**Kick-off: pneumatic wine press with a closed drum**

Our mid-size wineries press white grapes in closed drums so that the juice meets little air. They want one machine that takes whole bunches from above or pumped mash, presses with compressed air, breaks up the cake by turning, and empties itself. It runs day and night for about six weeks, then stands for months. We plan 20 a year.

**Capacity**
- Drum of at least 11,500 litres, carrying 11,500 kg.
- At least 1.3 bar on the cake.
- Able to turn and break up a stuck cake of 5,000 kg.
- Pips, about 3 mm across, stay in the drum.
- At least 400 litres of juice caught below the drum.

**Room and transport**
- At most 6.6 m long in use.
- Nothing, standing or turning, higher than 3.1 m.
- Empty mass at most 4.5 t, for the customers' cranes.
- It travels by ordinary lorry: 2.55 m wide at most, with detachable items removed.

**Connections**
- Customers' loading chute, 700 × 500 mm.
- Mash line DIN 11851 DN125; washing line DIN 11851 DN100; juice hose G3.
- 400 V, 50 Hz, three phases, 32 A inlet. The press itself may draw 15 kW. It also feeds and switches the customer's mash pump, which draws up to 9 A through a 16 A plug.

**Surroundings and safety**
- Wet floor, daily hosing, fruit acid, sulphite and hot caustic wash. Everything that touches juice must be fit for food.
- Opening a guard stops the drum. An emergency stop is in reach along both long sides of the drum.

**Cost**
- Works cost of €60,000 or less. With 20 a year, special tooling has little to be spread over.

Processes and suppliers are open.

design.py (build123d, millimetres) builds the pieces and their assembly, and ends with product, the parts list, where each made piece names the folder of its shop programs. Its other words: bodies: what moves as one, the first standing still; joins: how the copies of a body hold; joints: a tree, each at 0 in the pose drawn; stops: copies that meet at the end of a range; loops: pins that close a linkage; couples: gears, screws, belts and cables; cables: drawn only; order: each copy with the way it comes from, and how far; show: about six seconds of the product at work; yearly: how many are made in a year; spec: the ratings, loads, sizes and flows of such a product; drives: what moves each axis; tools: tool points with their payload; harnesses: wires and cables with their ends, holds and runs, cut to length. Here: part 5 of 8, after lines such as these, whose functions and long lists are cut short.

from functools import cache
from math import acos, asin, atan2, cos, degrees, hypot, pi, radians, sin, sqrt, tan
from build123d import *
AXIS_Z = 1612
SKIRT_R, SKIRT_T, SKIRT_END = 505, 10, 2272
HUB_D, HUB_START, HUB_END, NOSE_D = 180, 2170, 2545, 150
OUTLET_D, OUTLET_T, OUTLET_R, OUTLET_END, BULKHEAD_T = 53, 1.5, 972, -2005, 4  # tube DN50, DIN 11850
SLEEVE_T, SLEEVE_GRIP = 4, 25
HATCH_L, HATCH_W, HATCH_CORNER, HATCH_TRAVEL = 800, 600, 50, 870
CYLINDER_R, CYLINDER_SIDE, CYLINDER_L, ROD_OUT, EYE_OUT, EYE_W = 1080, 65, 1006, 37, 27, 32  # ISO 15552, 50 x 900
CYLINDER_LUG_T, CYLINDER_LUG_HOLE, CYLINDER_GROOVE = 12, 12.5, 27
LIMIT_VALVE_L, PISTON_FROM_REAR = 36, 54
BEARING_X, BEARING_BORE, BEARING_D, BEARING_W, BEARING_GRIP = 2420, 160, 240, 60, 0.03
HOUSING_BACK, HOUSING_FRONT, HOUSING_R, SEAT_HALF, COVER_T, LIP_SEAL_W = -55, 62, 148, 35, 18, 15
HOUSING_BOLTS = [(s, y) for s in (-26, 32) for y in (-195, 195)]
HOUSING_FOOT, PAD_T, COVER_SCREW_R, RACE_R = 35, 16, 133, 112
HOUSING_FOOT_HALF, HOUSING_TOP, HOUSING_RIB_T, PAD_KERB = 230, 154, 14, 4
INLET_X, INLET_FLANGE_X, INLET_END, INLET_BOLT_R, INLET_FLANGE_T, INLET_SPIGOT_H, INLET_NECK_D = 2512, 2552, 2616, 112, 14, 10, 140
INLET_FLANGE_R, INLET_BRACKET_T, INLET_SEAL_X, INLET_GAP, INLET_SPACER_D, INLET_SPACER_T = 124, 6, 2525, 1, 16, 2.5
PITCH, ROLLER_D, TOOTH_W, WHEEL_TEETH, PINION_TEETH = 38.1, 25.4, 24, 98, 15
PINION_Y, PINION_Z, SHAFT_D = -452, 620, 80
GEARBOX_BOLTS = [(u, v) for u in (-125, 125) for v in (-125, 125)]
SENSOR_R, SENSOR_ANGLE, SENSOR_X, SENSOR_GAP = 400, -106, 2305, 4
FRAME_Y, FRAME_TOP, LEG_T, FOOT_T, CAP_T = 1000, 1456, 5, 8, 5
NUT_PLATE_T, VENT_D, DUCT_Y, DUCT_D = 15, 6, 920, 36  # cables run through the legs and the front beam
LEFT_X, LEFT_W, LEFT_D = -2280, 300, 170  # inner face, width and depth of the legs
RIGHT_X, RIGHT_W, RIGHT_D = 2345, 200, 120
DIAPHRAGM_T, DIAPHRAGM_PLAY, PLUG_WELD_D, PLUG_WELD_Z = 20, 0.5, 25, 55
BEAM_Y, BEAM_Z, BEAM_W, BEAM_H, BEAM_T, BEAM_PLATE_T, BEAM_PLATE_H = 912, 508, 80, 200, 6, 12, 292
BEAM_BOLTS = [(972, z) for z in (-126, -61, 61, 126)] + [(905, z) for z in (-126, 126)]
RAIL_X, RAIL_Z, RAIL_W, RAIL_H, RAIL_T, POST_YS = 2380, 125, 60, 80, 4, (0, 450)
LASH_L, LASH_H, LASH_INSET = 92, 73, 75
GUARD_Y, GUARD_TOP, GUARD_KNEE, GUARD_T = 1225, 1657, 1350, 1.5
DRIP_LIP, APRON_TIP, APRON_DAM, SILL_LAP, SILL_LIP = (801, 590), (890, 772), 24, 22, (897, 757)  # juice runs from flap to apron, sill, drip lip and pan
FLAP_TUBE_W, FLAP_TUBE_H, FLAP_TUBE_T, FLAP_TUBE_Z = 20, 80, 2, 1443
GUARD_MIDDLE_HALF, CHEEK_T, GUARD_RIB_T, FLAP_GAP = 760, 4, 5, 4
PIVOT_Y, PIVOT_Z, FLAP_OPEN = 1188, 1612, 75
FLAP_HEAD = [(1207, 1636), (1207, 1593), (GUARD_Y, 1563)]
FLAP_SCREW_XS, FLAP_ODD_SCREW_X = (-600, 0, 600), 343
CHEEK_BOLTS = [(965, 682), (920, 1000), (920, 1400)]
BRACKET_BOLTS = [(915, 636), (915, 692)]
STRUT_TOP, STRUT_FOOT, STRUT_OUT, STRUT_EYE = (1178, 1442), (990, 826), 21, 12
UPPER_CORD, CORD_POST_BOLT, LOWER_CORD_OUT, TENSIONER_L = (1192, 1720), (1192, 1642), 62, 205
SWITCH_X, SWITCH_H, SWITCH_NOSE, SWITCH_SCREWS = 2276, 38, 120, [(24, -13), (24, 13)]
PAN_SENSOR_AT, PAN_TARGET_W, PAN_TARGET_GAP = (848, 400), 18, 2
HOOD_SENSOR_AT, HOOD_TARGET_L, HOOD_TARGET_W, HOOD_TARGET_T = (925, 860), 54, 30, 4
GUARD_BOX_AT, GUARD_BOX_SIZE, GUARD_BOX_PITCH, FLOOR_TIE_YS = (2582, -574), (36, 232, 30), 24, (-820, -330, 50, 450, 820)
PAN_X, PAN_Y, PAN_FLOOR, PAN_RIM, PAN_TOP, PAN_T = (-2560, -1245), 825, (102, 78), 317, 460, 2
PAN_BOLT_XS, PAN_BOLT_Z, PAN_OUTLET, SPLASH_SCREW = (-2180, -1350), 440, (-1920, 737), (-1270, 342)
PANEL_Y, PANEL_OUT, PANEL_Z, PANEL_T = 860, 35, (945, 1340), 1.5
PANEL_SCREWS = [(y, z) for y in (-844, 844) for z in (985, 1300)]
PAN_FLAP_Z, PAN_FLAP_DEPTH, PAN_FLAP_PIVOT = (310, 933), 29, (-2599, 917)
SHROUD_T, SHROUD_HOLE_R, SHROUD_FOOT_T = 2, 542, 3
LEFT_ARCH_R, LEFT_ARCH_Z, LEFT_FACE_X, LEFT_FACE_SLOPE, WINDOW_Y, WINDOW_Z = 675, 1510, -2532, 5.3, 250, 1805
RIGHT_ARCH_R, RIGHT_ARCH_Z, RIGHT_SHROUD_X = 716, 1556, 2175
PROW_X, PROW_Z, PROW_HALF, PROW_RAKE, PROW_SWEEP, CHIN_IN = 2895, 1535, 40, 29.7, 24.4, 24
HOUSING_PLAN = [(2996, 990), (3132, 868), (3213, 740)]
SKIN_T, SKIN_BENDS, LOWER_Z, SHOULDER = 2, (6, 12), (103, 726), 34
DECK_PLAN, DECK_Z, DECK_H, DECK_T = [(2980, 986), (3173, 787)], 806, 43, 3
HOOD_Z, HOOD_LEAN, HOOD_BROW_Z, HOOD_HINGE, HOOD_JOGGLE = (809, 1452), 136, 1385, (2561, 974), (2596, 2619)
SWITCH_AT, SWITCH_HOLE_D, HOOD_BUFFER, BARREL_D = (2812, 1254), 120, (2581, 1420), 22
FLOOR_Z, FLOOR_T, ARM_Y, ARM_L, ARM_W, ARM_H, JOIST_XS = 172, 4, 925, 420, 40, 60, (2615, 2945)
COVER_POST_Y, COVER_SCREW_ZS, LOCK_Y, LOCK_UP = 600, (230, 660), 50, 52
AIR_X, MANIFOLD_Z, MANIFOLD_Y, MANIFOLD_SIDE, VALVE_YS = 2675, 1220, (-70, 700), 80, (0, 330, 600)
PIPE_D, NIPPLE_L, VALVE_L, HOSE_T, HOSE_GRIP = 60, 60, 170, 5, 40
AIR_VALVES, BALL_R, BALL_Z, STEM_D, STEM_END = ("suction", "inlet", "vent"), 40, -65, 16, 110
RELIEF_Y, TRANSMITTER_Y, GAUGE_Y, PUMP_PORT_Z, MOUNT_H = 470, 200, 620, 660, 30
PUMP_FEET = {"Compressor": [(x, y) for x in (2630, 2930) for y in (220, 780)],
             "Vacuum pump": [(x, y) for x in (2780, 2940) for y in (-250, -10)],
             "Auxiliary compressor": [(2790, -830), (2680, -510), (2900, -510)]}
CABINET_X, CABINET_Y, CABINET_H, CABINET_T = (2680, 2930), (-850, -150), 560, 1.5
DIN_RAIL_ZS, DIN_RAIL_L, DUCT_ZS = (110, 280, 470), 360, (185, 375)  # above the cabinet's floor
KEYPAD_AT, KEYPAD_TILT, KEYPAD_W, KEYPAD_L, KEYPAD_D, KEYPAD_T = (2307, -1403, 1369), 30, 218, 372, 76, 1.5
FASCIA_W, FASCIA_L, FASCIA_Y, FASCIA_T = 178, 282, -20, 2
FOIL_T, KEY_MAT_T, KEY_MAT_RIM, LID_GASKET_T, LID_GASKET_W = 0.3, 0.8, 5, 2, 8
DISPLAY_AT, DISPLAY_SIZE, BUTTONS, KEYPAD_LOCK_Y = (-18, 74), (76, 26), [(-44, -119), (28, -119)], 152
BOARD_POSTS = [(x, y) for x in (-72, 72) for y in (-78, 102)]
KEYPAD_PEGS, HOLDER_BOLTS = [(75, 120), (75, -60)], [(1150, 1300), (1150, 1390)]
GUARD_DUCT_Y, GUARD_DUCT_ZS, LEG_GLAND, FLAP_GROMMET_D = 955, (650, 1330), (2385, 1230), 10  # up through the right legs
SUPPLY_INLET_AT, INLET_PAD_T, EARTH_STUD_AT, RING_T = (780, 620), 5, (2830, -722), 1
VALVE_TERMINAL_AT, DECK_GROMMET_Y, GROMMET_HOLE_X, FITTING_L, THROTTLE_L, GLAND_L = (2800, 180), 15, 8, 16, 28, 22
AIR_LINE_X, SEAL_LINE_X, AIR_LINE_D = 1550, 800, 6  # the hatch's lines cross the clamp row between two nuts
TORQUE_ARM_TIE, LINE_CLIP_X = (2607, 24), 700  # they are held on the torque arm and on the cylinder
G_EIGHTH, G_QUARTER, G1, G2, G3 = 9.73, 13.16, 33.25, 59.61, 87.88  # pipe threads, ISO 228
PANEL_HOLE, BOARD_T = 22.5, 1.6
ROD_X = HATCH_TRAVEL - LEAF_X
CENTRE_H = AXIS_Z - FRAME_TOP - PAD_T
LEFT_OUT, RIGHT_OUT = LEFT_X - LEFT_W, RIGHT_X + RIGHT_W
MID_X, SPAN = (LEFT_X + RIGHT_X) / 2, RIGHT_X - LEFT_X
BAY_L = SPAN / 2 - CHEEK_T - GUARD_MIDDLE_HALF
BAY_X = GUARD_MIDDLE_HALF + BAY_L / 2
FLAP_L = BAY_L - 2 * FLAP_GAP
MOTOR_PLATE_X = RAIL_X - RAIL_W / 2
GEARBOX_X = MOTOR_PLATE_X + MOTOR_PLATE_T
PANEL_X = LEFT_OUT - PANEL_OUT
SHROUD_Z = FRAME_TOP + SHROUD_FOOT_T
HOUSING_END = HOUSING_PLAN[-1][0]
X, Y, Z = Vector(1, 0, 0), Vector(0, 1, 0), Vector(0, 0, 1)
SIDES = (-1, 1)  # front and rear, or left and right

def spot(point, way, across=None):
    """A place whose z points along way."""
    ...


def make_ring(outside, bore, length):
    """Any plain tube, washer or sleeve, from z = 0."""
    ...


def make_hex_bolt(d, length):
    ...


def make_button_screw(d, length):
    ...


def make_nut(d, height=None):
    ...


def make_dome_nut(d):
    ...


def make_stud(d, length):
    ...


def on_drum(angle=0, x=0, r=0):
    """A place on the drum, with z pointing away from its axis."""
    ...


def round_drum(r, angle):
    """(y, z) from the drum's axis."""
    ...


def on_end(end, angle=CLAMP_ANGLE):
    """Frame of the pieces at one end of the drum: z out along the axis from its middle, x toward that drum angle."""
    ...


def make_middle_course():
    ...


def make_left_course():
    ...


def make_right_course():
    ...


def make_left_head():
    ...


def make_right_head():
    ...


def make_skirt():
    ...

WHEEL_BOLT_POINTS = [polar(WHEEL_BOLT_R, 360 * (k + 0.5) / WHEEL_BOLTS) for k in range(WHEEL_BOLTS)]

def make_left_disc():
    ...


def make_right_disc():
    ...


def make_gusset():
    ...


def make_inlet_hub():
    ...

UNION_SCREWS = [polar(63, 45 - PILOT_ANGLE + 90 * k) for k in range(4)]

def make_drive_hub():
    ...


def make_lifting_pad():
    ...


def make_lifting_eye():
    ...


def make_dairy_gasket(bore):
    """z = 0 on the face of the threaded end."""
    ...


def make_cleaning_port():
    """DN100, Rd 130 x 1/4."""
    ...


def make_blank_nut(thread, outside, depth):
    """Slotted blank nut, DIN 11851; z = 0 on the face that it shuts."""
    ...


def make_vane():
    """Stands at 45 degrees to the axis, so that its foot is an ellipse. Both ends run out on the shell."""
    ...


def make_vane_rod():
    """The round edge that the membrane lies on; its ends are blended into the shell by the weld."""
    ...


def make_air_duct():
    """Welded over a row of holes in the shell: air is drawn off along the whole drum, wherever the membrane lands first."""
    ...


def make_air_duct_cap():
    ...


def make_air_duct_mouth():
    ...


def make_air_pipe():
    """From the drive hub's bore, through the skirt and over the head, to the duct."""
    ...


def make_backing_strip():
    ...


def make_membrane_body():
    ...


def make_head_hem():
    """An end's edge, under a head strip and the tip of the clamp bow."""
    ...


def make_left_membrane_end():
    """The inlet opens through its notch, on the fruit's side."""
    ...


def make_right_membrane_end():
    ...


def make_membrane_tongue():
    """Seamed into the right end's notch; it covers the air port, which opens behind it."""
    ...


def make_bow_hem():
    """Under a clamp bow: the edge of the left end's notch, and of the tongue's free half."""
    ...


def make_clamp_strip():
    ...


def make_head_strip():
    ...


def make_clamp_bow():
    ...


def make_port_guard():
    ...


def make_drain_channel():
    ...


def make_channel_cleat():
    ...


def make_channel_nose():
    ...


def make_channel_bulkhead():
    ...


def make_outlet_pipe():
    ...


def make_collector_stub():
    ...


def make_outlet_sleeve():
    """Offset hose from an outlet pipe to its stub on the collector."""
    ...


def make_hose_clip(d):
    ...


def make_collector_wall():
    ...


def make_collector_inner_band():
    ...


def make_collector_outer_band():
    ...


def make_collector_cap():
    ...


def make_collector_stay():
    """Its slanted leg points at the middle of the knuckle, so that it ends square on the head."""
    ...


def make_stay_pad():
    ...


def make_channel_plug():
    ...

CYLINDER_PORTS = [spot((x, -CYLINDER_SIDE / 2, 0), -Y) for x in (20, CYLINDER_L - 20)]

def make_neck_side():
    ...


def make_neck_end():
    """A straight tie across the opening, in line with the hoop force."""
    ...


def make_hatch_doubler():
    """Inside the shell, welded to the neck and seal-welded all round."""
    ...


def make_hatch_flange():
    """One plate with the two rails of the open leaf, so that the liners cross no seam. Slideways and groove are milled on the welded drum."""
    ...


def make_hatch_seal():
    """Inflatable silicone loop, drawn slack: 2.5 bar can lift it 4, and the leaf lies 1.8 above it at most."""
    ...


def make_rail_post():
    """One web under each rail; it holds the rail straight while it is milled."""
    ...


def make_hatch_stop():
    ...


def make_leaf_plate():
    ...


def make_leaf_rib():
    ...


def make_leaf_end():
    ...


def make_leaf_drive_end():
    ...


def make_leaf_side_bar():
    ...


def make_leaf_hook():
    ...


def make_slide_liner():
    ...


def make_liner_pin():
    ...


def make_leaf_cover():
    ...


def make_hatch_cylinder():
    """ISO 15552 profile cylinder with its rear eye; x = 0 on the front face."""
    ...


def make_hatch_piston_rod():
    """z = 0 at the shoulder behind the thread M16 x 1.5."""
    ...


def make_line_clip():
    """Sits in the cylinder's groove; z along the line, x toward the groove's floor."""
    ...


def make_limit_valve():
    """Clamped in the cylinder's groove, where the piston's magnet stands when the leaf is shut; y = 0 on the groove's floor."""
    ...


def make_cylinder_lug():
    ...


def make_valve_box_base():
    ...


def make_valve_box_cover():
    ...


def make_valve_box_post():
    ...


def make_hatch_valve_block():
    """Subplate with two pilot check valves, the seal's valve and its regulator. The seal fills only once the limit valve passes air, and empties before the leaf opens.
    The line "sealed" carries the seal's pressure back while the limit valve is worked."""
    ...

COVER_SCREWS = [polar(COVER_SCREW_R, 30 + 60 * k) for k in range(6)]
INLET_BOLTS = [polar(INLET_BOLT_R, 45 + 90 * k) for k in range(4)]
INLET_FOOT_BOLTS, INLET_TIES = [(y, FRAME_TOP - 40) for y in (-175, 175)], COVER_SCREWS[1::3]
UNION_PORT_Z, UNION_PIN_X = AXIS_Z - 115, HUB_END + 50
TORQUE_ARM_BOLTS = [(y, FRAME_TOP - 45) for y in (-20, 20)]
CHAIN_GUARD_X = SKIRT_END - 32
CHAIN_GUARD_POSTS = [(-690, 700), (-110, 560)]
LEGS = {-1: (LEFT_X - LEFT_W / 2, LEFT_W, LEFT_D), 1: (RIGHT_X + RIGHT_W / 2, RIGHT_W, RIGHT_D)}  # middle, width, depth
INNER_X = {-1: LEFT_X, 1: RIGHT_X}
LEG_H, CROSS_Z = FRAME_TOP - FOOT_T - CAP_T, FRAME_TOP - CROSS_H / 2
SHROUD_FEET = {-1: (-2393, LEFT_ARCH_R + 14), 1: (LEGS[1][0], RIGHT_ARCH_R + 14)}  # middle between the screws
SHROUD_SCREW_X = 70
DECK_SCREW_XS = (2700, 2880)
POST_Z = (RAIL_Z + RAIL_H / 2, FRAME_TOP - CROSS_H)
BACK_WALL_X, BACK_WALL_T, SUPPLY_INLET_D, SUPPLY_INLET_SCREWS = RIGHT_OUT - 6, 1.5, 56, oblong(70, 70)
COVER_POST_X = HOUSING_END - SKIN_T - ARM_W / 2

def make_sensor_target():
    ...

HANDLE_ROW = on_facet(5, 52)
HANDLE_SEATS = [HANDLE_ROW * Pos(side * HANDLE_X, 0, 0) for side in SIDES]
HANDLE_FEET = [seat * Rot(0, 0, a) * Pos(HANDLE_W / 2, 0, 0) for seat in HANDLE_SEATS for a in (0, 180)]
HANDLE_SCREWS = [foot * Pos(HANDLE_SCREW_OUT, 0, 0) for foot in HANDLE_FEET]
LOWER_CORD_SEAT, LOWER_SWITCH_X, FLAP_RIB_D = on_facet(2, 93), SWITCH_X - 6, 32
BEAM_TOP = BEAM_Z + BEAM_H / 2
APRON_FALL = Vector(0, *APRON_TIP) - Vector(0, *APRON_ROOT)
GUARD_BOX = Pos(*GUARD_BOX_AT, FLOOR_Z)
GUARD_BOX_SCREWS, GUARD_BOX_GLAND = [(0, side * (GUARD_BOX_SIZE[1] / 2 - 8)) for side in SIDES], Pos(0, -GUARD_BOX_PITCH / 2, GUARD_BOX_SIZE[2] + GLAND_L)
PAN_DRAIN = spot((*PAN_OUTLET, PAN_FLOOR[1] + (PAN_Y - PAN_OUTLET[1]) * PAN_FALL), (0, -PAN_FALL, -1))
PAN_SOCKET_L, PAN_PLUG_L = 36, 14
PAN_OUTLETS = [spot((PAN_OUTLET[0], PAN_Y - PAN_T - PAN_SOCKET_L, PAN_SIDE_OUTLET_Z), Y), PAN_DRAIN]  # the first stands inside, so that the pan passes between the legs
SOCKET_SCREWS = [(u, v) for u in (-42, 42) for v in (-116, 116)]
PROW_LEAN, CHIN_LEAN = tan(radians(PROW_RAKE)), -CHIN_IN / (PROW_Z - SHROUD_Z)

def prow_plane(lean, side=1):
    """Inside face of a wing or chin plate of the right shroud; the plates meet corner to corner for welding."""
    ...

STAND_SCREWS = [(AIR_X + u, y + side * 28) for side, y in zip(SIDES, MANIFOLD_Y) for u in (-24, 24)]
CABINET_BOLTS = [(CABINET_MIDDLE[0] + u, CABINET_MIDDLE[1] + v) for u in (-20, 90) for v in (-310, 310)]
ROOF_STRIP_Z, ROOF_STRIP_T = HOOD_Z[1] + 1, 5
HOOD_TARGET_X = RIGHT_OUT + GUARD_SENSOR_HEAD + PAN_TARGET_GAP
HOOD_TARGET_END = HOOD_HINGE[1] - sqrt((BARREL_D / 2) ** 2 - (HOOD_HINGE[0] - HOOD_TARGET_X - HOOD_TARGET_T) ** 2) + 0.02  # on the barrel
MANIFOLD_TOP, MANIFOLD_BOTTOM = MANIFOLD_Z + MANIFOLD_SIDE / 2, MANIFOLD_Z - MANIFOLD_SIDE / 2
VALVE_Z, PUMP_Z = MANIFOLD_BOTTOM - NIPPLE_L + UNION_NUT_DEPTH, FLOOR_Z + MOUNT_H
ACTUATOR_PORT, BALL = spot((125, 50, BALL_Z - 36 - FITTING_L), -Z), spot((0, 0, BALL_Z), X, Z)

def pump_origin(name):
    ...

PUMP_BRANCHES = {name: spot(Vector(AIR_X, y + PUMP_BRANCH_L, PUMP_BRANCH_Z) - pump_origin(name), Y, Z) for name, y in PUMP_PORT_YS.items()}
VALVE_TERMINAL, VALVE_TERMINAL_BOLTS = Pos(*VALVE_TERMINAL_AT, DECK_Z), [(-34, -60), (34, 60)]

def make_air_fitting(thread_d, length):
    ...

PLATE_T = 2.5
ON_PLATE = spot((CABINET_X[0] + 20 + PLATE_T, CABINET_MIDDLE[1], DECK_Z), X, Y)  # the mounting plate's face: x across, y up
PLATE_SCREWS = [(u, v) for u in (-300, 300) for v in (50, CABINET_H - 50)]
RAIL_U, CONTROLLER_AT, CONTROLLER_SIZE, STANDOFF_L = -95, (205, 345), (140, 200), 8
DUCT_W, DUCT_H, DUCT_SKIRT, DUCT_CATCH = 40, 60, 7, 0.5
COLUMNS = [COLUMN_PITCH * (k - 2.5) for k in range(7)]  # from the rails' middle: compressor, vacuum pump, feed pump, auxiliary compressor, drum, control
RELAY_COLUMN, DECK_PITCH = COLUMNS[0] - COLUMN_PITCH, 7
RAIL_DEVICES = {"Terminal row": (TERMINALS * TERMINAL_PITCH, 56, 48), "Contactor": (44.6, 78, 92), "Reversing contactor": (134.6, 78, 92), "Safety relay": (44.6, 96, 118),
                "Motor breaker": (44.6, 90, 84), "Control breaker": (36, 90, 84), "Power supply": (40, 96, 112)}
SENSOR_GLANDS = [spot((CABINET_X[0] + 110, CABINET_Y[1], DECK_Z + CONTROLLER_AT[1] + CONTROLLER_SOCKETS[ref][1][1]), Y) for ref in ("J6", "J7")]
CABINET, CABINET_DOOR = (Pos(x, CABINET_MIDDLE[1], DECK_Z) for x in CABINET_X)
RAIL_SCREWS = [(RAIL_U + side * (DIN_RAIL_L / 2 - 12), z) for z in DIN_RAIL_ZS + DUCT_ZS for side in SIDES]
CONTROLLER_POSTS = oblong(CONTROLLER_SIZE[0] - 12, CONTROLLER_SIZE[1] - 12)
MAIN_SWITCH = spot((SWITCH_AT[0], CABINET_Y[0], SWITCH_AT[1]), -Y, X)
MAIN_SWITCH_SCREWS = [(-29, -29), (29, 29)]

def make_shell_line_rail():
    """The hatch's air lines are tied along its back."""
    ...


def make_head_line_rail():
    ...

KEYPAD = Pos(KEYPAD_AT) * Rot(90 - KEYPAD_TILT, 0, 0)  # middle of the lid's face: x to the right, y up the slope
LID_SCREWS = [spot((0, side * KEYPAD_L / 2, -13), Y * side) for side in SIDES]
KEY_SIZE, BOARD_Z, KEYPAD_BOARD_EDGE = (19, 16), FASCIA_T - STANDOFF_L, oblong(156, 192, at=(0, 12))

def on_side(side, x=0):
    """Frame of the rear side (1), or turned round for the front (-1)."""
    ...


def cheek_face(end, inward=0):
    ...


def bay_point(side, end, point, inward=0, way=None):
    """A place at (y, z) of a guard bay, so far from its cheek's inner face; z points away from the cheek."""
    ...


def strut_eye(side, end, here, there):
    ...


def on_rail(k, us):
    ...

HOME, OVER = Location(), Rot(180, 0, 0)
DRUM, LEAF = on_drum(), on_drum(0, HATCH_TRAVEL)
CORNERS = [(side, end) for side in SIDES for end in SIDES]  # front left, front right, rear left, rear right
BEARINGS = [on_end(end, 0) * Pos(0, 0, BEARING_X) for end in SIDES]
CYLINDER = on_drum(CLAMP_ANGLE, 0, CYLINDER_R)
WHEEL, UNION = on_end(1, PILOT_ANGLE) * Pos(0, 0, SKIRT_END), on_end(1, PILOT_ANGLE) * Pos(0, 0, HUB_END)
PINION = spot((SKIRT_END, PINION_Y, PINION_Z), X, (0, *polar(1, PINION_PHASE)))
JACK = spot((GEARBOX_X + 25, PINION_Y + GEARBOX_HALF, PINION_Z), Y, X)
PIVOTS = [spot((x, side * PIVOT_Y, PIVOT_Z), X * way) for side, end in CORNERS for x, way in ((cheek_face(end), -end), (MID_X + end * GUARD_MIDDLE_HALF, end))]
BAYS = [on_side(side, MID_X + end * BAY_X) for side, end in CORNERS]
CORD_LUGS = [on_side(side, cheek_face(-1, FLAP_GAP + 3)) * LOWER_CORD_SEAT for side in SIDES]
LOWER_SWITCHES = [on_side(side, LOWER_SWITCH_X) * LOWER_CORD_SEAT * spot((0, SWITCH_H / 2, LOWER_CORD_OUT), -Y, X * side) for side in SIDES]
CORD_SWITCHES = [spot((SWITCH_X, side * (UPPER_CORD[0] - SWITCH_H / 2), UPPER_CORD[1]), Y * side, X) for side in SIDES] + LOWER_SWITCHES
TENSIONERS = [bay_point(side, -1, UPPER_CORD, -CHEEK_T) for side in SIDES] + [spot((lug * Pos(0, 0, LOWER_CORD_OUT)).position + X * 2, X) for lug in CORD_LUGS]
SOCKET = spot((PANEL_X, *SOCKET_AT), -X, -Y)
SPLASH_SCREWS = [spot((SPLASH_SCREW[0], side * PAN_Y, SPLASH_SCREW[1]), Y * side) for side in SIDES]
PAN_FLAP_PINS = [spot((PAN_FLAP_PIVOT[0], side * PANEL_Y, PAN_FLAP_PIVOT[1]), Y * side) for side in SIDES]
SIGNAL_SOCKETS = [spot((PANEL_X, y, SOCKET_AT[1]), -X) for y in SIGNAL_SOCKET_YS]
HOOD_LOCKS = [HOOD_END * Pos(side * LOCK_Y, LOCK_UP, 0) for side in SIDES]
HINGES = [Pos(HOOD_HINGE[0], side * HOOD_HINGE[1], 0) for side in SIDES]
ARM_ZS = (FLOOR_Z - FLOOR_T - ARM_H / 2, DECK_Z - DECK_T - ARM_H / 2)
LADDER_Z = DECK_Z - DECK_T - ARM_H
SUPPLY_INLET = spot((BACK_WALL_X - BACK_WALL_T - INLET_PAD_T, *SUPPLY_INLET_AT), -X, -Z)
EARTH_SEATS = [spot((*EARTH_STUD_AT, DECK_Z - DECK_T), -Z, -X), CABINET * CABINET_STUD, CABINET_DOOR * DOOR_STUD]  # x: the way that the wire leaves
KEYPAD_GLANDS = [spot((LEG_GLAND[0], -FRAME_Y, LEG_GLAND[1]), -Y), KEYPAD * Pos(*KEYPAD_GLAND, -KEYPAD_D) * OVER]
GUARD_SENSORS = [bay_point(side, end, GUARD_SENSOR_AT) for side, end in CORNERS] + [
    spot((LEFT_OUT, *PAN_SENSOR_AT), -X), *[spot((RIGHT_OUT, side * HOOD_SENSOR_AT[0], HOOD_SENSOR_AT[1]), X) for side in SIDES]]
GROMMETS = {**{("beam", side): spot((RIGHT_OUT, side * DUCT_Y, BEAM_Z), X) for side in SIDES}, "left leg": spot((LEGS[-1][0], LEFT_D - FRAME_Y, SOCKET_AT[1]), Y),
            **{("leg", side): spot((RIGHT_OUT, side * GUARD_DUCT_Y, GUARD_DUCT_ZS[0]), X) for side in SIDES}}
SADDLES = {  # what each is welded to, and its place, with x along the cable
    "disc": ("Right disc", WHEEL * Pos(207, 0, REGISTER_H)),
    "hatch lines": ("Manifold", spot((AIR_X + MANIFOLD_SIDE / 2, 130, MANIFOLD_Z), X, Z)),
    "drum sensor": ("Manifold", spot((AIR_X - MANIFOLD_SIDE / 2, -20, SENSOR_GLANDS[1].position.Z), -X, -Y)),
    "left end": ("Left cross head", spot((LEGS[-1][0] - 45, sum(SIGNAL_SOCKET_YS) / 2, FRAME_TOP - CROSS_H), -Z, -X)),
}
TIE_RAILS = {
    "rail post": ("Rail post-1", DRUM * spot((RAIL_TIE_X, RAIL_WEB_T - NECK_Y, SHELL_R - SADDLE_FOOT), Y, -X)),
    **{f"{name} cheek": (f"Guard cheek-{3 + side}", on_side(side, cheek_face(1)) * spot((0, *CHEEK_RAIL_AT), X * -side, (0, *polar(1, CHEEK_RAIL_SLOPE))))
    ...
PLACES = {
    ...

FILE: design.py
    "Line clip": [CYLINDER * spot((LINE_CLIP_X, -CYLINDER_GROOVE - AIR_LINE_D, 0), -X, Y)],
    "Limit valve": [CYLINDER * Pos(ROD_X + ROD_OUT + CYLINDER_L - PISTON_FROM_REAR - HATCH_TRAVEL, -CYLINDER_GROOVE, 0)],
    "Throttle fitting": [CYLINDER * Pos(ROD_X + ROD_OUT, 0, 0) * port for port in CYLINDER_PORTS],
    # Bearings, inlet and union
    "Bearing housing": BEARINGS,
    "Bearing cover": BEARINGS,
    "Bearing inner ring": BEARINGS,
    "Bearing outer ring": BEARINGS,
    "Locating ring": [BEARINGS[1] * Pos(0, 0, s) for s in (-SEAT_HALF, BEARING_W / 2)],
    "Lock nut": [at * Pos(0, 0, BEARING_W / 2) for at in BEARINGS],
    "Inner lip seal": [at * Pos(0, 0, HOUSING_BACK) for at in BEARINGS],
    "Outer lip seal": [at * Pos(0, 0, HOUSING_FRONT + COVER_T) * OVER for at in BEARINGS],  # lips outward, against juice and wash water

    "Bearing cover bolt": [at * Pos(*p, HOUSING_FRONT + COVER_T) for end, at in zip(SIDES, BEARINGS) for p in COVER_SCREWS if end > 0 or p not in INLET_TIES],
    "Housing bolt": [at * spot((HOUSING_FOOT - CENTRE_H, y, s), X) for at in BEARINGS for s, y in HOUSING_BOLTS],
    "Grease nipple": [at * spot((HOUSING_TOP, 0, 0), X) for at in BEARINGS],
    "Inlet socket": [on_end(-1, 0)],
    "Inlet seal": [on_end(-1, 0) * Pos(0, 0, INLET_SEAL_X + LIP_SEAL_W) * OVER],
    "Inlet circlip": [on_end(-1, 0) * Pos(0, 0, INLET_SEAL_X)],
    "Inlet gasket": [on_end(-1, 0) * Pos(0, 0, INLET_END)],
    "Inlet cap": [on_end(-1, 0) * Pos(0, 0, INLET_END)],
    "Inlet bracket": [HOME],
    "Inlet spacer": [BEARINGS[0] * Pos(*p, HOUSING_FRONT + COVER_T) for p in INLET_TIES],
    "Inlet tie bolt": [on_end(-1, 0) * Pos(*p, INLET_FLANGE_X + INLET_BRACKET_T) for p in INLET_TIES],
    "Inlet bolt": [on_end(-1, 0) * Pos(*p, INLET_FLANGE_X + INLET_BRACKET_T) for p in INLET_BOLTS] + [spot((LEFT_OUT - INLET_BRACKET_T, *p), -X) for p in INLET_FOOT_BOLTS],
    "Union rotor": [UNION],
    "Union housing": [on_end(1, 0) * Pos(0, 0, HUB_END)],
    "Union screw": [UNION * Pos(*p, 14) for p in UNION_SCREWS],
    "Torque arm": [HOME],
    "Torque arm bolt": [spot((RIGHT_OUT + 5, *p), X) for p in TORQUE_ARM_BOLTS],
    # Chain drive
    "Chain wheel": [WHEEL],
    "Chain wheel bolt": [WHEEL * Pos(*p, TOOTH_W) for p in WHEEL_BOLT_POINTS],
    "Chain": [spot((SKIRT_END + TOOTH_W / 2, 0, AXIS_Z), X, Y)],
    "Chain pinion": [PINION],
    "Pinion washer": [PINION * OVER],
    "Pinion bolt": [PINION * OVER * Pos(0, 0, 8)],
    "Gear motor shaft": [PINION],
    "Gear motor": [Pos(GEARBOX_X, PINION_Y, PINION_Z)],
    "Gearbox bolt": [spot((MOTOR_PLATE_X, PINION_Y + u, PINION_Z + v), -X) for u, v in GEARBOX_BOLTS],
    "Jack block": [JACK * Pos(0, 0, 60)],
    "Jack nut": [JACK * Pos(0, 0, 60)],
    "Jack bolt": [JACK * Pos(0, 0, 120)],
    "Chain guard": [HOME],
    "Chain guard back": [Pos(RIGHT_X, 0, 0)],
    "Chain guard post": [spot((CHAIN_GUARD_X + 1.5, *p), -X) for p in CHAIN_GUARD_POSTS],
    "Chain guard bolt": [spot((CHAIN_GUARD_X, *p), -X) for p in CHAIN_GUARD_POSTS],
    "Sensor bracket": [DRUM * Pos(RIGHT_X + 18, *round_drum(SENSOR_R, SENSOR_ANGLE))],
    "Drum sensor": [on_drum(SENSOR_ANGLE, SENSOR_X, SENSOR_R) * Rot(0, -90, 0)],
    "Sensor nut": [on_drum(SENSOR_ANGLE, RIGHT_X + 20 + 2 * k, SENSOR_R) * Rot(0, 90 * k, 0) for k in SIDES],
    # Frame
    "Front left leg": [Pos(LEGS[-1][0], -FRAME_Y, 0)],
    "Rear left leg": [Pos(LEGS[-1][0], FRAME_Y, 0)],
    "Front right leg": [Pos(LEGS[1][0], -FRAME_Y, 0)],
    "Rear right leg": [Pos(LEGS[1][0], FRAME_Y, 0)],
    "Left leg plate": [spot((LEGS[-1][0], side * (FRAME_Y - LEFT_D), FOOT_T + LEG_H / 2), Y * side, X * -side) for side in SIDES],
    "Right leg plate": [spot((LEGS[1][0], side * (FRAME_Y - RIGHT_D), FOOT_T + LEG_H / 2), Y * side, X) for side in SIDES],
    "Left leg cap": [Pos(LEGS[-1][0], side * (FRAME_Y - LEFT_D / 2), FRAME_TOP - CAP_T) for side in SIDES],
    "Right leg cap": [Pos(LEGS[1][0], side * (FRAME_Y - RIGHT_D / 2), FRAME_TOP - CAP_T) for side in SIDES],
    "Left foot": [on_side(side, LEGS[-1][0]) * Pos(0, FRAME_Y, 0) for side in SIDES],
    "Right foot": [on_side(side, LEGS[1][0]) * Pos(0, FRAME_Y, 0) for side in SIDES],
    "Nut plate": [on_side(side, INNER_X[end] + end * (LEG_T + NUT_PLATE_T / 2)) * Pos(0, 0, BEAM_Z) for side, end in CORNERS],
    "Left cross head": [Pos(LEGS[-1][0], 0, CROSS_Z)],
    "Right cross head": [Pos(LEGS[1][0], 0, CROSS_Z)],
    "Left diaphragm": [Pos(LEGS[-1][0], 0, CROSS_Z + DIAPHRAGM_PLAY / 2)],
    "Right diaphragm": [Pos(LEGS[1][0], 0, CROSS_Z + DIAPHRAGM_PLAY / 2)],
    "Bearing pad": [on_side(end, end * BEARING_X) * Pos(0, 0, FRAME_TOP) for end in SIDES],
    "Low rail": [spot((RAIL_X, 0, RAIL_Z), Y, -X)],
    "Frame post": [Pos(RAIL_X, y, sum(POST_Z) / 2) for y in POST_YS],
    "Motor plate": [Pos(MOTOR_PLATE_X, PINION_Y, PINION_Z)],
    "Back wall": [Pos(BACK_WALL_X, 0, 0)],
    "Housing arm": [Pos(RIGHT_OUT + ARM_L / 2, side * ARM_Y, z) for side in SIDES for z in ARM_ZS],
    "Joist": [spot((x, 0, z), Y, -X) for z in ARM_ZS for x in JOIST_XS],
    "Beam": [spot((MID_X, side * BEAM_Y, BEAM_Z), X, Y) for side in SIDES],
    "Beam plate": [on_side(side, INNER_X[end] - end * BEAM_PLATE_T / 2) * Pos(0, 0, BEAM_Z) for side, end in CORNERS],
    "Beam bolt": [bay_point(side, end, (y, BEAM_Z + z), BEAM_PLATE_T - CHEEK_T) for side, end in CORNERS for y, z in BEAM_BOLTS],
    "Lashing lug": [Pos(INNER_X[end] - end * LASH_INSET, side * (BEAM_Y + 24), BEAM_TOP) for side, end in CORNERS],
    "Guard bracket": [on_side(side, MID_X + end * (GUARD_MIDDLE_HALF - GUARD_RIB_T - 4)) for side, end in CORNERS],
    "Bracket gusset": [Pos(0, side * (BEAM_Y + 25), BEAM_TOP) * on_side(-end, MID_X + end * (GUARD_MIDDLE_HALF - GUARD_RIB_T - 8)) for side, end in CORNERS],
    # Side guards
    "Middle guard": [on_side(side, MID_X) for side in SIDES],
    "Guard rib": [on_side(side, MID_X + end * (GUARD_MIDDLE_HALF - GUARD_RIB_T / 2)) for side, end in CORNERS],
    "Guard cheek": [on_side(side, cheek_face(end, -CHEEK_T / 2)) for side, end in CORNERS],
    "Guard top rail": BAYS,
    "Guard sill": BAYS,
    "Cheek bolt": [bay_point(side, end, p) for side, end in CORNERS for p in CHEEK_BOLTS],
    "Guard rib bolt": [bay_point(side, end, p, BAY_L) * OVER for side, end in CORNERS for p in BRACKET_BOLTS],
    "Left flap": [BAYS[0]],
    "Right flap": [BAYS[1]],
    "Rear left flap": [BAYS[2]],
    "Rear right flap": [BAYS[3]],
    "Flap rib": [on_side(side, MID_X + end * (BAY_X + k * (FLAP_L - GUARD_RIB_T) / 2)) for side, end in CORNERS for k in (1, -1)],
    "Flap stiffener": [bay * Pos(0, FLAP_HEAD[0][0] - GUARD_T, PIVOT_Z) for bay in BAYS],
    "Flap tube": [bay * spot((0, GUARD_Y - GUARD_T - FLAP_TUBE_W / 2, FLAP_TUBE_Z), X, Y) for bay in BAYS],
    "Flap apron": [bay * spot(Vector(0, *APRON_TIP) - APRON_FALL / 2, APRON_FALL.cross(X), X) for bay in BAYS[::2]],
    "Flap screw": [bay * spot((x, FLAP_HEAD[0][0], PIVOT_Z), Y) for bays, xs in ((BAYS, FLAP_SCREW_XS), (BAYS[::3], [FLAP_ODD_SCREW_X])) for bay in bays for x in xs],
    "Flap handle": [bay * seat for bay in BAYS for seat in HANDLE_SEATS],
    "Handle foot": [bay * foot for bay in BAYS for foot in HANDLE_FEET],
    "Handle screw": [bay * screw * Pos(0, 0, 3) for bay in BAYS for screw in HANDLE_SCREWS],
    "Handle bar": [bay * HANDLE_ROW * Pos(0, 0, -GUARD_T) * OVER for bay in BAYS],
    "Pivot bush": PIVOTS,
    "Pivot screw": PIVOTS,
    "Pivot nut": [at * OVER * Pos(0, 0, GUARD_RIB_T if k % 2 else CHEEK_T + 4) for k, at in enumerate(PIVOTS)],
    "Cheek boss": [bay_point(side, end, STRUT_TOP) for side, end in CORNERS],
    "Flap boss": [bay_point(side, end, STRUT_FOOT, FLAP_GAP + GUARD_RIB_T) for side, end in CORNERS],
    "Gas strut": [strut_eye(side, end, STRUT_TOP, STRUT_FOOT) for side, end in CORNERS],
    "Gas strut rod": [strut_eye(side, end, STRUT_FOOT, STRUT_TOP) for side, end in CORNERS],
    "Strut screw": [bay_point(side, end, p, STRUT_OUT) for p in (STRUT_TOP, STRUT_FOOT) for side, end in CORNERS],
    "Cord post": [on_side(side, LEFT_X - 2) for side in SIDES],
    "Front switch post": [on_side(-1, RIGHT_X)],
    "Rear switch post": [on_side(1, RIGHT_X)],
    "Cord post bolt": [bay_point(side, end, CORD_POST_BOLT, -CHEEK_T - 4) * OVER for side, end in CORNERS],
    "Cord lug": CORD_LUGS,
    "Switch shelf": [at * Pos(0, 0, -2) * Rot(90 - 90 * side, 0, 0) for side, at in zip(SIDES, LOWER_SWITCHES)],
    "Cord switch": CORD_SWITCHES,
    "Cord switch head": CORD_SWITCHES,
    "Cord switch screw": [at * Pos(*p, 30) for at in CORD_SWITCHES for p in SWITCH_SCREWS],
    "Cord tensioner": TENSIONERS,
    "Tensioner nut": [at * OVER * Pos(0, 0, 4) for at in TENSIONERS],
    "Guard sensor": GUARD_SENSORS,
    "Guard box": [GUARD_BOX],
    "Guard box screw": [GUARD_BOX * Pos(*p, GUARD_BOX_SIZE[2]) for p in GUARD_BOX_SCREWS],
    # Pan and left end
    "Pan trough": [HOME],
    "Pan end": [Pos(PAN_X[0], 0, 0), Pos(PAN_X[1] - PAN_T, 0, 0)],
    "Pan outlet": PAN_OUTLETS,
    "Pan plug": [PAN_OUTLETS[0] * Pos(0, 0, PAN_SOCKET_L + PAN_T), PAN_DRAIN * Pos(0, 0, PAN_SOCKET_L)],
    "Splash plate": [Pos(PAN_X[1], 0, 0)],
    "Splash screw": SPLASH_SCREWS,
    "Splash nut": [at * OVER * Pos(0, 0, 2 * PAN_T) for at in SPLASH_SCREWS],
    "Pan spacer": [spot((x, side * PAN_Y, PAN_BOLT_Z), Y * side) for side in SIDES for x in PAN_BOLT_XS],
    "Pan bolt": [spot((x, side * (PAN_Y - PAN_T), PAN_BOLT_Z), Y * -side) for side in SIDES for x in PAN_BOLT_XS],
    "End panel": [Pos(PANEL_X, 0, 0)],
    "Panel spacer": [spot((LEFT_OUT, *p), -X) for p in PANEL_SCREWS],
    "Panel screw": [spot((PANEL_X, *p), -X) for p in PANEL_SCREWS],
    "Pump socket": [SOCKET],
    "Pump socket screw": [SOCKET * Pos(*p, 10) for p in SOCKET_SCREWS],
    "Pump socket nut": [SOCKET * Pos(*p, -PANEL_T) * OVER for p in SOCKET_SCREWS],
    "Signal socket": SIGNAL_SOCKETS,
    "Pan flap": [Pos(PANEL_X, 0, 0)],
    "Pan flap lug": [Pos(PAN_FLAP_PIVOT[0], side * (PANEL_Y + 6), PAN_FLAP_PIVOT[1]) for side in SIDES],
    "Pan flap screw": PAN_FLAP_PINS,
    "Pan flap nut": [at * OVER * Pos(0, 0, PANEL_T) for at in PAN_FLAP_PINS],
    "Pan flap handle": [spot((PANEL_X, 0, PAN_FLAP_Z[0] + 55), -X, Y)],
    "Pan flap target": [spot((PANEL_X + PANEL_T, *PAN_SENSOR_AT), -X)],
    "Rubber buffer": [spot((LEFT_OUT, side * (PANEL_Y - 1), PAN_FLAP_Z[0] + 40), X) for side in SIDES],
    "Hood buffer": [spot((HOOD_BUFFER[0], side * (HOOD_HINGE[1] + 1), HOOD_BUFFER[1]), Y * -side) for side in SIDES],
    # Shrouds
    "Left shroud front": [HOME],
    "Shroud window": [Pos(LEFT_FACE_X - SHROUD_T, 0, 0)],
    "Left shroud arch": [HOME],
    "Left shroud back": [Pos(LEFT_X - SHROUD_T, 0, 0)],
    "Right shroud arch": [HOME],
    "Right shroud back": [Pos(RIGHT_SHROUD_X, 0, 0)],
    "Prow wing": [prow_plane(PROW_LEAN, side).offset(SHROUD_T / 2).location * Rot(90 - 90 * side, 0, 0) for side in SIDES],
    "Chin plate": [prow_plane(CHIN_LEAN, side).offset(SHROUD_T / 2).location * Rot(90 - 90 * side, 0, 0) for side in SIDES],
    "Prow ridge": [Pos(PROW_X, 0, PROW_Z)],
    "Shroud foot": [on_side(side, x) * Pos(0, y, FRAME_TOP) for x, y in SHROUD_FEET.values() for side in SIDES],
    "Shroud screw": [Pos(x + k * SHROUD_SCREW_X, side * y, SHROUD_Z) for x, y in SHROUD_FEET.values() for side, k in CORNERS],
    # Machinery housing
    "Floor plate": [Pos(0, 0, FLOOR_Z)],
    "Deck": [Pos(0, 0, DECK_Z)],
    "Deck bolt": [Pos(x, side * ARM_Y, z) for z in (FLOOR_Z, DECK_Z) for side in SIDES for x in DECK_SCREW_XS],
    "Cover post": [Pos(COVER_POST_X, side * COVER_POST_Y, FLOOR_Z) for side in SIDES],
    "Lower cover": [HOME],
    "Lower cover screw": [spot((HOUSING_END, side * COVER_POST_Y, z), X) for side in SIDES for z in COVER_SCREW_ZS],
    "Front hood wall": [HOME],
    "Rear hood wall": [HOME],
    "Switch collar": [spot((SWITCH_AT[0], SKIN_T - HOUSING_PLAN[0][1], SWITCH_AT[1]), Y)],
    "Front hood top": [HOME],
    "Rear hood top": [HOME],
    "Hinge barrel": [at * Pos(0, 0, DECK_Z + 1.5) for at in HINGES],
    "Hood target": [spot((HOOD_TARGET_X, side * (HOOD_TARGET_END - HOOD_TARGET_L / 2), HOOD_SENSOR_AT[1]), X, Y) for side in SIDES],
    "Hinge bush": [at * place for at in HINGES for place in (Pos(0, 0, DECK_Z + 1.5), Pos(0, 0, HOOD_Z[1] - 1) * OVER)],
    "Hinge pin": [at * Pos(0, 0, ROOF_STRIP_Z) for at in HINGES],
    "Hinge cap": [at * Pos(0, 0, ROOF_STRIP_Z + ROOF_STRIP_T) for at in HINGES],
    "Roof strip": [at * Pos(0, 0, ROOF_STRIP_Z + ROOF_STRIP_T / 2) * Rot(90 - 90 * side, 0, 0) for side, at in zip(SIDES, HINGES)],
    "Door keeper": [HOME],
    "Cam lock": HOOD_LOCKS,
    "Lock tongue": HOOD_LOCKS,
    "Ring nut": [at * OVER * Pos(0, 0, t) for places, t in ((HOOD_LOCKS, SKIN_T), (SIGNAL_SOCKETS, PANEL_T), ([KEYPAD * Pos(*p) for p in BUTTONS], 0),
                                                            ([KEYPAD * Pos(0, KEYPAD_LOCK_Y)], KEYPAD_T)) for at in places],
    # Air plant
    "Rubber mount": [Pos(*foot, FLOOR_Z) for feet in PUMP_FEET.values() for foot in feet],
    "Pump bolt": [Pos(*foot, PUMP_Z + 8) for feet in PUMP_FEET.values() for foot in feet],
    **{name: [Pos(pump_origin(name))] for name in PUMP_FEET},
    "Manifold": [Pos(AIR_X, 0, MANIFOLD_Z)],
    "Manifold stand": [Pos(0, y, DECK_Z) * on_side(side, AIR_X) for side, y in zip(SIDES, MANIFOLD_Y)],
    "Stand bolt": [Pos(*p, DECK_Z + 4) for p in STAND_SCREWS],
    "Valve nipple": [Pos(AIR_X, y, MANIFOLD_BOTTOM - NIPPLE_L) for y in VALVE_YS],
    "Hose tail": [Pos(AIR_X, 0, MANIFOLD_TOP)],
    "Relief socket": [Pos(AIR_X, RELIEF_Y, MANIFOLD_TOP)],
    "Transmitter socket": [Pos(AIR_X, y, MANIFOLD_TOP) for y in (TRANSMITTER_Y, GAUGE_Y)],
    "Relief valve": [Pos(AIR_X, RELIEF_Y, MANIFOLD_TOP + 24)],
    "Compressor relief valve": [Pos(pump_origin("Compressor")) * PUMP_BRANCHES["Compressor"]],
    "Vacuum relief valve": [Pos(pump_origin("Vacuum pump")) * PUMP_BRANCHES["Vacuum pump"]],
    "Pressure transmitter": [Pos(AIR_X, TRANSMITTER_Y, MANIFOLD_TOP + 24)],
    "Pressure gauge": [Pos(AIR_X, GAUGE_Y, MANIFOLD_TOP + 24)],
    "Air valve": [Pos(AIR_X, y, VALVE_Z) for y in VALVE_YS],
    "Valve ball": [Pos(AIR_X, y, VALVE_Z) * BALL * Rot(0, 0, 90 * (name != "vent")) for name, y in zip(AIR_VALVES, VALVE_YS)],  # at rest, only the vent is open
    "Vent silencer": [Pos(AIR_X, VALVE_YS[2], PUMP_PORT_Z - HOSE_GRIP)],
    "Pump hose": [Pos(AIR_X, y, PUMP_PORT_Z - HOSE_GRIP) for y in VALVE_YS],
    "Union hose": [Pos(AIR_X, 0, MANIFOLD_TOP + NIPPLE_L - HOSE_GRIP)],
    "Hose clip": [Pos(AIR_X, y, z) for ys, z in ((VALVE_YS, VALVE_Z - VALVE_L + 20), (VALVE_YS, PUMP_PORT_Z - 20), ([0], MANIFOLD_TOP + NIPPLE_L - 20),
                                                 ([0], UNION_PORT_Z + 20)) for y in ys],
    "Valve terminal": [VALVE_TERMINAL],
    "Valve terminal bolt": [VALVE_TERMINAL * Pos(*p, 8) for p in VALVE_TERMINAL_BOLTS],
    # Electrics
    "Cabinet": [CABINET],
    "Cabinet door": [CABINET_DOOR],
    "Cabinet bolt": [Pos(*p, DECK_Z + CABINET_T) for p in CABINET_BOLTS],
    "Mounting plate": [ON_PLATE],
    "Mounting plate bolt": [ON_PLATE * Pos(*p) for p in PLATE_SCREWS],
    "DIN rail": [ON_PLATE * Pos(RAIL_U, z) for z in DIN_RAIL_ZS],
    "Wiring duct": [ON_PLATE * Pos(RAIL_U, z) for z in DUCT_ZS],
    "Duct cover": [ON_PLATE * Pos(RAIL_U, z, DUCT_H) for z in DUCT_ZS],
    "Rail screw": [ON_PLATE * Pos(*p, 1) for p in RAIL_SCREWS],
    "Terminal row": on_rail(0, [0]),
    "Contactor": on_rail(1, COLUMNS[:4]),
    "Reversing contactor": on_rail(1, COLUMNS[5:6]),
    "Safety relay": on_rail(1, [RELAY_COLUMN]),
    "Motor breaker": on_rail(2, COLUMNS[:5]),
    "Control breaker": on_rail(2, COLUMNS[5:6]),
    "Power supply": on_rail(2, COLUMNS[6:]),
    "Busbar": [ON_PLATE * Pos(RAIL_U, DIN_RAIL_ZS[2] + RAIL_DEVICES["Motor breaker"][1] / 2)],
    "Controller board": [ON_PLATE * Pos(*CONTROLLER_AT, STANDOFF_L - PLATE_T)],
    "Standoff": [ON_PLATE * Pos(*CONTROLLER_AT, -PLATE_T) * Pos(*p) for p in CONTROLLER_POSTS] + [KEYPAD * Pos(*p, FASCIA_T) * OVER for p in BOARD_POSTS],
    "Board screw": [ON_PLATE * Pos(*CONTROLLER_AT, STANDOFF_L - PLATE_T + BOARD_T) * Pos(*p) for p in CONTROLLER_POSTS] + [KEYPAD * Pos(*p, BOARD_Z - BOARD_T) * OVER for p in BOARD_POSTS],
    "Main switch": [MAIN_SWITCH],
    "Main switch knob": [MAIN_SWITCH],
    "Main switch screw": [MAIN_SWITCH * Pos(*p, 5) for p in MAIN_SWITCH_SCREWS],
    "Keypad holder": [HOME],
    "Holder bolt": [spot((RIGHT_X + 4, -y, z), X) for y, z in HOLDER_BOLTS],
    "Keypad peg": [KEYPAD * Pos(*p, 20 - KEYPAD_D) for p in KEYPAD_PEGS],
    "Keypad case": [KEYPAD],
    "Keypad lid": [KEYPAD],
    "Lid screw": [KEYPAD * at for at in LID_SCREWS],
    "Lid nut": [KEYPAD * at * OVER * Pos(0, 0, 2 * KEYPAD_T) for at in LID_SCREWS],
    "Keypad fascia": [KEYPAD],
    "Keypad board": [KEYPAD * Pos(0, 0, BOARD_Z - BOARD_T)],
    "Key mat": [KEYPAD],
    "Keypad foil": [KEYPAD * Pos(0, 0, FASCIA_T)],
    "Lid gasket": [KEYPAD * Pos(0, 0, -KEYPAD_T - LID_GASKET_T)],
    "Display": [KEYPAD * Pos(*DISPLAY_AT, BOARD_Z)],
    "Stop button": [KEYPAD * Pos(*BUTTONS[0], FASCIA_T + FOIL_T)],
    "Start button": [KEYPAD * Pos(*BUTTONS[1], FASCIA_T + FOIL_T)],
    "Keypad lock": [KEYPAD * Pos(0, KEYPAD_LOCK_Y)],
    # Ways of the cables
    "Supply inlet pad": [SUPPLY_INLET * OVER],
    "Supply inlet": [SUPPLY_INLET],
    "Supply inlet screw": [SUPPLY_INLET * Pos(*p, 7) for p in SUPPLY_INLET_SCREWS],
    "Cable entry": [Pos(0, 0, DECK_Z)],
    "Cable ladder": [Pos(0, 0, LADDER_Z)],
    "Tie saddle": [place for _, place in SADDLES.values()],
    "Tie rail": [place for _, place in TIE_RAILS.values()],
    "Grommet": list(GROMMETS.values()),
    "Deck grommet": [Pos(VALVE_TERMINAL_AT[0], DECK_GROMMET_Y, DECK_Z)],
    "Cheek grommet": [bay_point(side, 1, (GUARD_DUCT_Y, GUARD_DUCT_ZS[1])) for side in SIDES],
    "Flap grommet": [on_side(side, LOWER_SWITCH_X) * LOWER_CORD_SEAT for side in SIDES],
    "Sensor gland": SENSOR_GLANDS,
    "Keypad gland": KEYPAD_GLANDS,
    "Gland nut": [KEYPAD_GLANDS[1] * OVER * Pos(0, 0, KEYPAD_T)],
    "Earth stud": [Pos(*EARTH_STUD_AT, DECK_Z) * OVER],
    "Earth nut": [seat * Pos(0, 0, RING_T) for seat in EARTH_SEATS],
}


def make_pump_hose():
    return make_ring(PIPE_D + 2 * HOSE_T, PIPE_D, VALVE_Z - VALVE_L - PUMP_PORT_Z + 2 * HOSE_GRIP)


def make_union_hose():
    return make_ring(PIPE_D + 2 * HOSE_T, PIPE_D, UNION_PORT_Z - MANIFOLD_TOP - NIPPLE_L + 2 * HOSE_GRIP)


def placed(name, piece):
    return [place * piece for place in PLACES[name]]


if __name__ == "__main__":
    assembly = Compound(children=[
        *placed("Middle course", make_middle_course()),  # Middle course
        *placed("Left course", make_left_course()),  # Left course
        *placed("Right course", make_right_course()),  # Right course
        *placed("Left head", make_left_head()),  # Left head
        *placed("Right head", make_right_head()),  # Right head
        *placed("Inlet hub", make_inlet_hub()),  # Inlet hub
        *placed("Drive hub", make_drive_hub()),  # Drive hub
        *placed("Gusset", make_gusset()),  # Gusset
        *placed("Skirt", make_skirt()),  # Skirt
        *placed("Left disc", make_left_disc()),  # Left disc
        *placed("Right disc", make_right_disc()),  # Right disc
        *placed("Shell line rail", make_shell_line_rail()),  # Shell line rail
        *placed("Head line rail", make_head_line_rail()),  # Head line rail
        *placed("Sensor target", make_sensor_target()),  # Sensor target
        *placed("Lifting pad", make_lifting_pad()),  # Lifting pad
        *placed("Lifting eye", make_lifting_eye()),  # Lifting eye
        *placed("Lifting eye bolt", make_hex_bolt(12, 25)),  # Lifting eye bolt
        *placed("Cleaning port", make_cleaning_port()),  # Cleaning port
        *placed("Cleaning gasket", make_dairy_gasket(100)),  # Cleaning gasket
        *placed("Cleaning cap", make_blank_nut(130, 148, 19)),  # Cleaning cap
        *placed("Vane", make_vane()),  # Vane

        *placed("Vane rod", make_vane_rod()),  # Vane rod
        *placed("Port guard", make_port_guard()),  # Port guard
        *placed("Air duct", make_air_duct()),  # Air duct
        *placed("Air duct cap", make_air_duct_cap()),  # Air duct cap
        *placed("Air duct mouth", make_air_duct_mouth()),  # Air duct mouth
        *placed("Air pipe", make_air_pipe()),  # Air pipe
        *placed("Backing strip", make_backing_strip()),  # Backing strip
        *placed("Shell cap nut", make_dome_nut(10)),  # Shell cap nut
        *placed("Head cap nut", make_dome_nut(10)),  # Head cap nut
        *placed("Membrane body", make_membrane_body()),  # Membrane body
        *placed("Left membrane end", make_left_membrane_end()),  # Left membrane end
        *placed("Right membrane end", make_right_membrane_end()),  # Right membrane end
        *placed("Membrane tongue", make_membrane_tongue()),  # Membrane tongue
        *placed("Head hem", make_head_hem()),  # Head hem
        *placed("Bow hem", make_bow_hem()),  # Bow hem
        *placed("Clamp strip", make_clamp_strip()),  # Clamp strip
        *placed("Head strip", make_head_strip()),  # Head strip
        *placed("Clamp bow", make_clamp_bow()),  # Clamp bow
        *placed("Shell clamp screw", make_button_screw(10, 25)),  # Shell clamp screw
        *placed("Head clamp screw", make_button_screw(10, 20)),  # Head clamp screw
        *placed("Drain channel", make_drain_channel()),  # Drain channel
        *placed("Channel cleat", make_channel_cleat()),  # Channel cleat
        *placed("Channel screw", make_button_screw(8, 45)),  # Channel screw
        *placed("Channel nose", make_channel_nose()),  # Channel nose
        *placed("Channel bulkhead", make_channel_bulkhead()),  # Channel bulkhead
        *placed("Outlet pipe", make_outlet_pipe()),  # Outlet pipe
        *placed("Outlet sleeve", make_outlet_sleeve()),  # Outlet sleeve
        *placed("Sleeve clip", make_hose_clip(OUTLET_D + 2 * SLEEVE_T - 0.4)),  # Sleeve clip
        *placed("Collector stub", make_collector_stub()),  # Collector stub
        *placed("Collector wall", make_collector_wall()),  # Collector wall
        *placed("Collector inner band", make_collector_inner_band()),  # Collector inner band
        *placed("Collector outer band", make_collector_outer_band()),  # Collector outer band
        *placed("Collector cap", make_collector_cap()),  # Collector cap
        *placed("Collector stay", make_collector_stay()),  # Collector stay
        *placed("Stay pad", make_stay_pad()),  # Stay pad
        *placed("Channel plug", make_channel_plug()),  # Channel plug
        *placed("Neck side", make_neck_side()),  # Neck side
        *placed("Neck end", make_neck_end()),  # Neck end
        *placed("Hatch doubler", make_hatch_doubler()),  # Hatch doubler
        *placed("Hatch flange", make_hatch_flange()),  # Hatch flange
        *placed("Hatch seal", make_hatch_seal()),  # Hatch seal
        *placed("Rail post", make_rail_post()),  # Rail post
        *placed("Hatch stop", make_hatch_stop()),  # Hatch stop
        *placed("Hatch stop screw", make_button_screw(6, 20)),  # Hatch stop screw
        *placed("Leaf plate", make_leaf_plate()),  # Leaf plate
        *placed("Leaf rib", make_leaf_rib()),  # Leaf rib
        *placed("Leaf end", make_leaf_end()),  # Leaf end
        *placed("Leaf drive end", make_leaf_drive_end()),  # Leaf drive end
        *placed("Leaf side bar", make_leaf_side_bar()),  # Leaf side bar
        *placed("Leaf hook", make_leaf_hook()),  # Leaf hook
        *placed("Slide liner", make_slide_liner()),  # Slide liner
        *placed("Liner pin", make_liner_pin()),  # Liner pin
        *placed("Leaf cover", make_leaf_cover()),  # Leaf cover
        *placed("Leaf roof screw", make_button_screw(5, 10)),  # Leaf roof screw
        *placed("Leaf side screw", make_button_screw(6, 12)),  # Leaf side screw
        *placed("Hatch cylinder", make_hatch_cylinder()),  # Hatch cylinder
        *placed("Hatch piston rod", make_hatch_piston_rod()),  # Hatch piston rod
        *placed("Rod nut", make_nut(16, 8)),  # Rod nut
        *placed("Cylinder lug", make_cylinder_lug()),  # Cylinder lug
        *placed("Cylinder bolt", make_hex_bolt(12, 70)),  # Cylinder bolt
        *placed("Cylinder nut", make_nut(12)),  # Cylinder nut
        *placed("Valve box base", make_valve_box_base()),  # Valve box base
        *placed("Valve box post", make_valve_box_post()),  # Valve box post
        *placed("Valve box cover", make_valve_box_cover()),  # Valve box cover
        *placed("Valve box screw", make_button_screw(6, 12)),  # Valve box screw
        *placed("Valve block stud", make_stud(6, 25)),  # Valve block stud
        *placed("Hatch valve block", make_hatch_valve_block()),  # Hatch valve block
        *placed("Valve block nut", make_nut(6)),  # Valve block nut
        *placed("Hub fitting", make_air_fitting(G_EIGHTH, FITTING_L)),  # Hub fitting
        *placed("Line clip", make_line_clip()),  # Line clip
        *placed("Limit valve", make_limit_valve()),  # Limit valve
        *placed("Throttle fitting", make_air_fitting(G_QUARTER, THROTTLE_L)),  # Throttle fitting
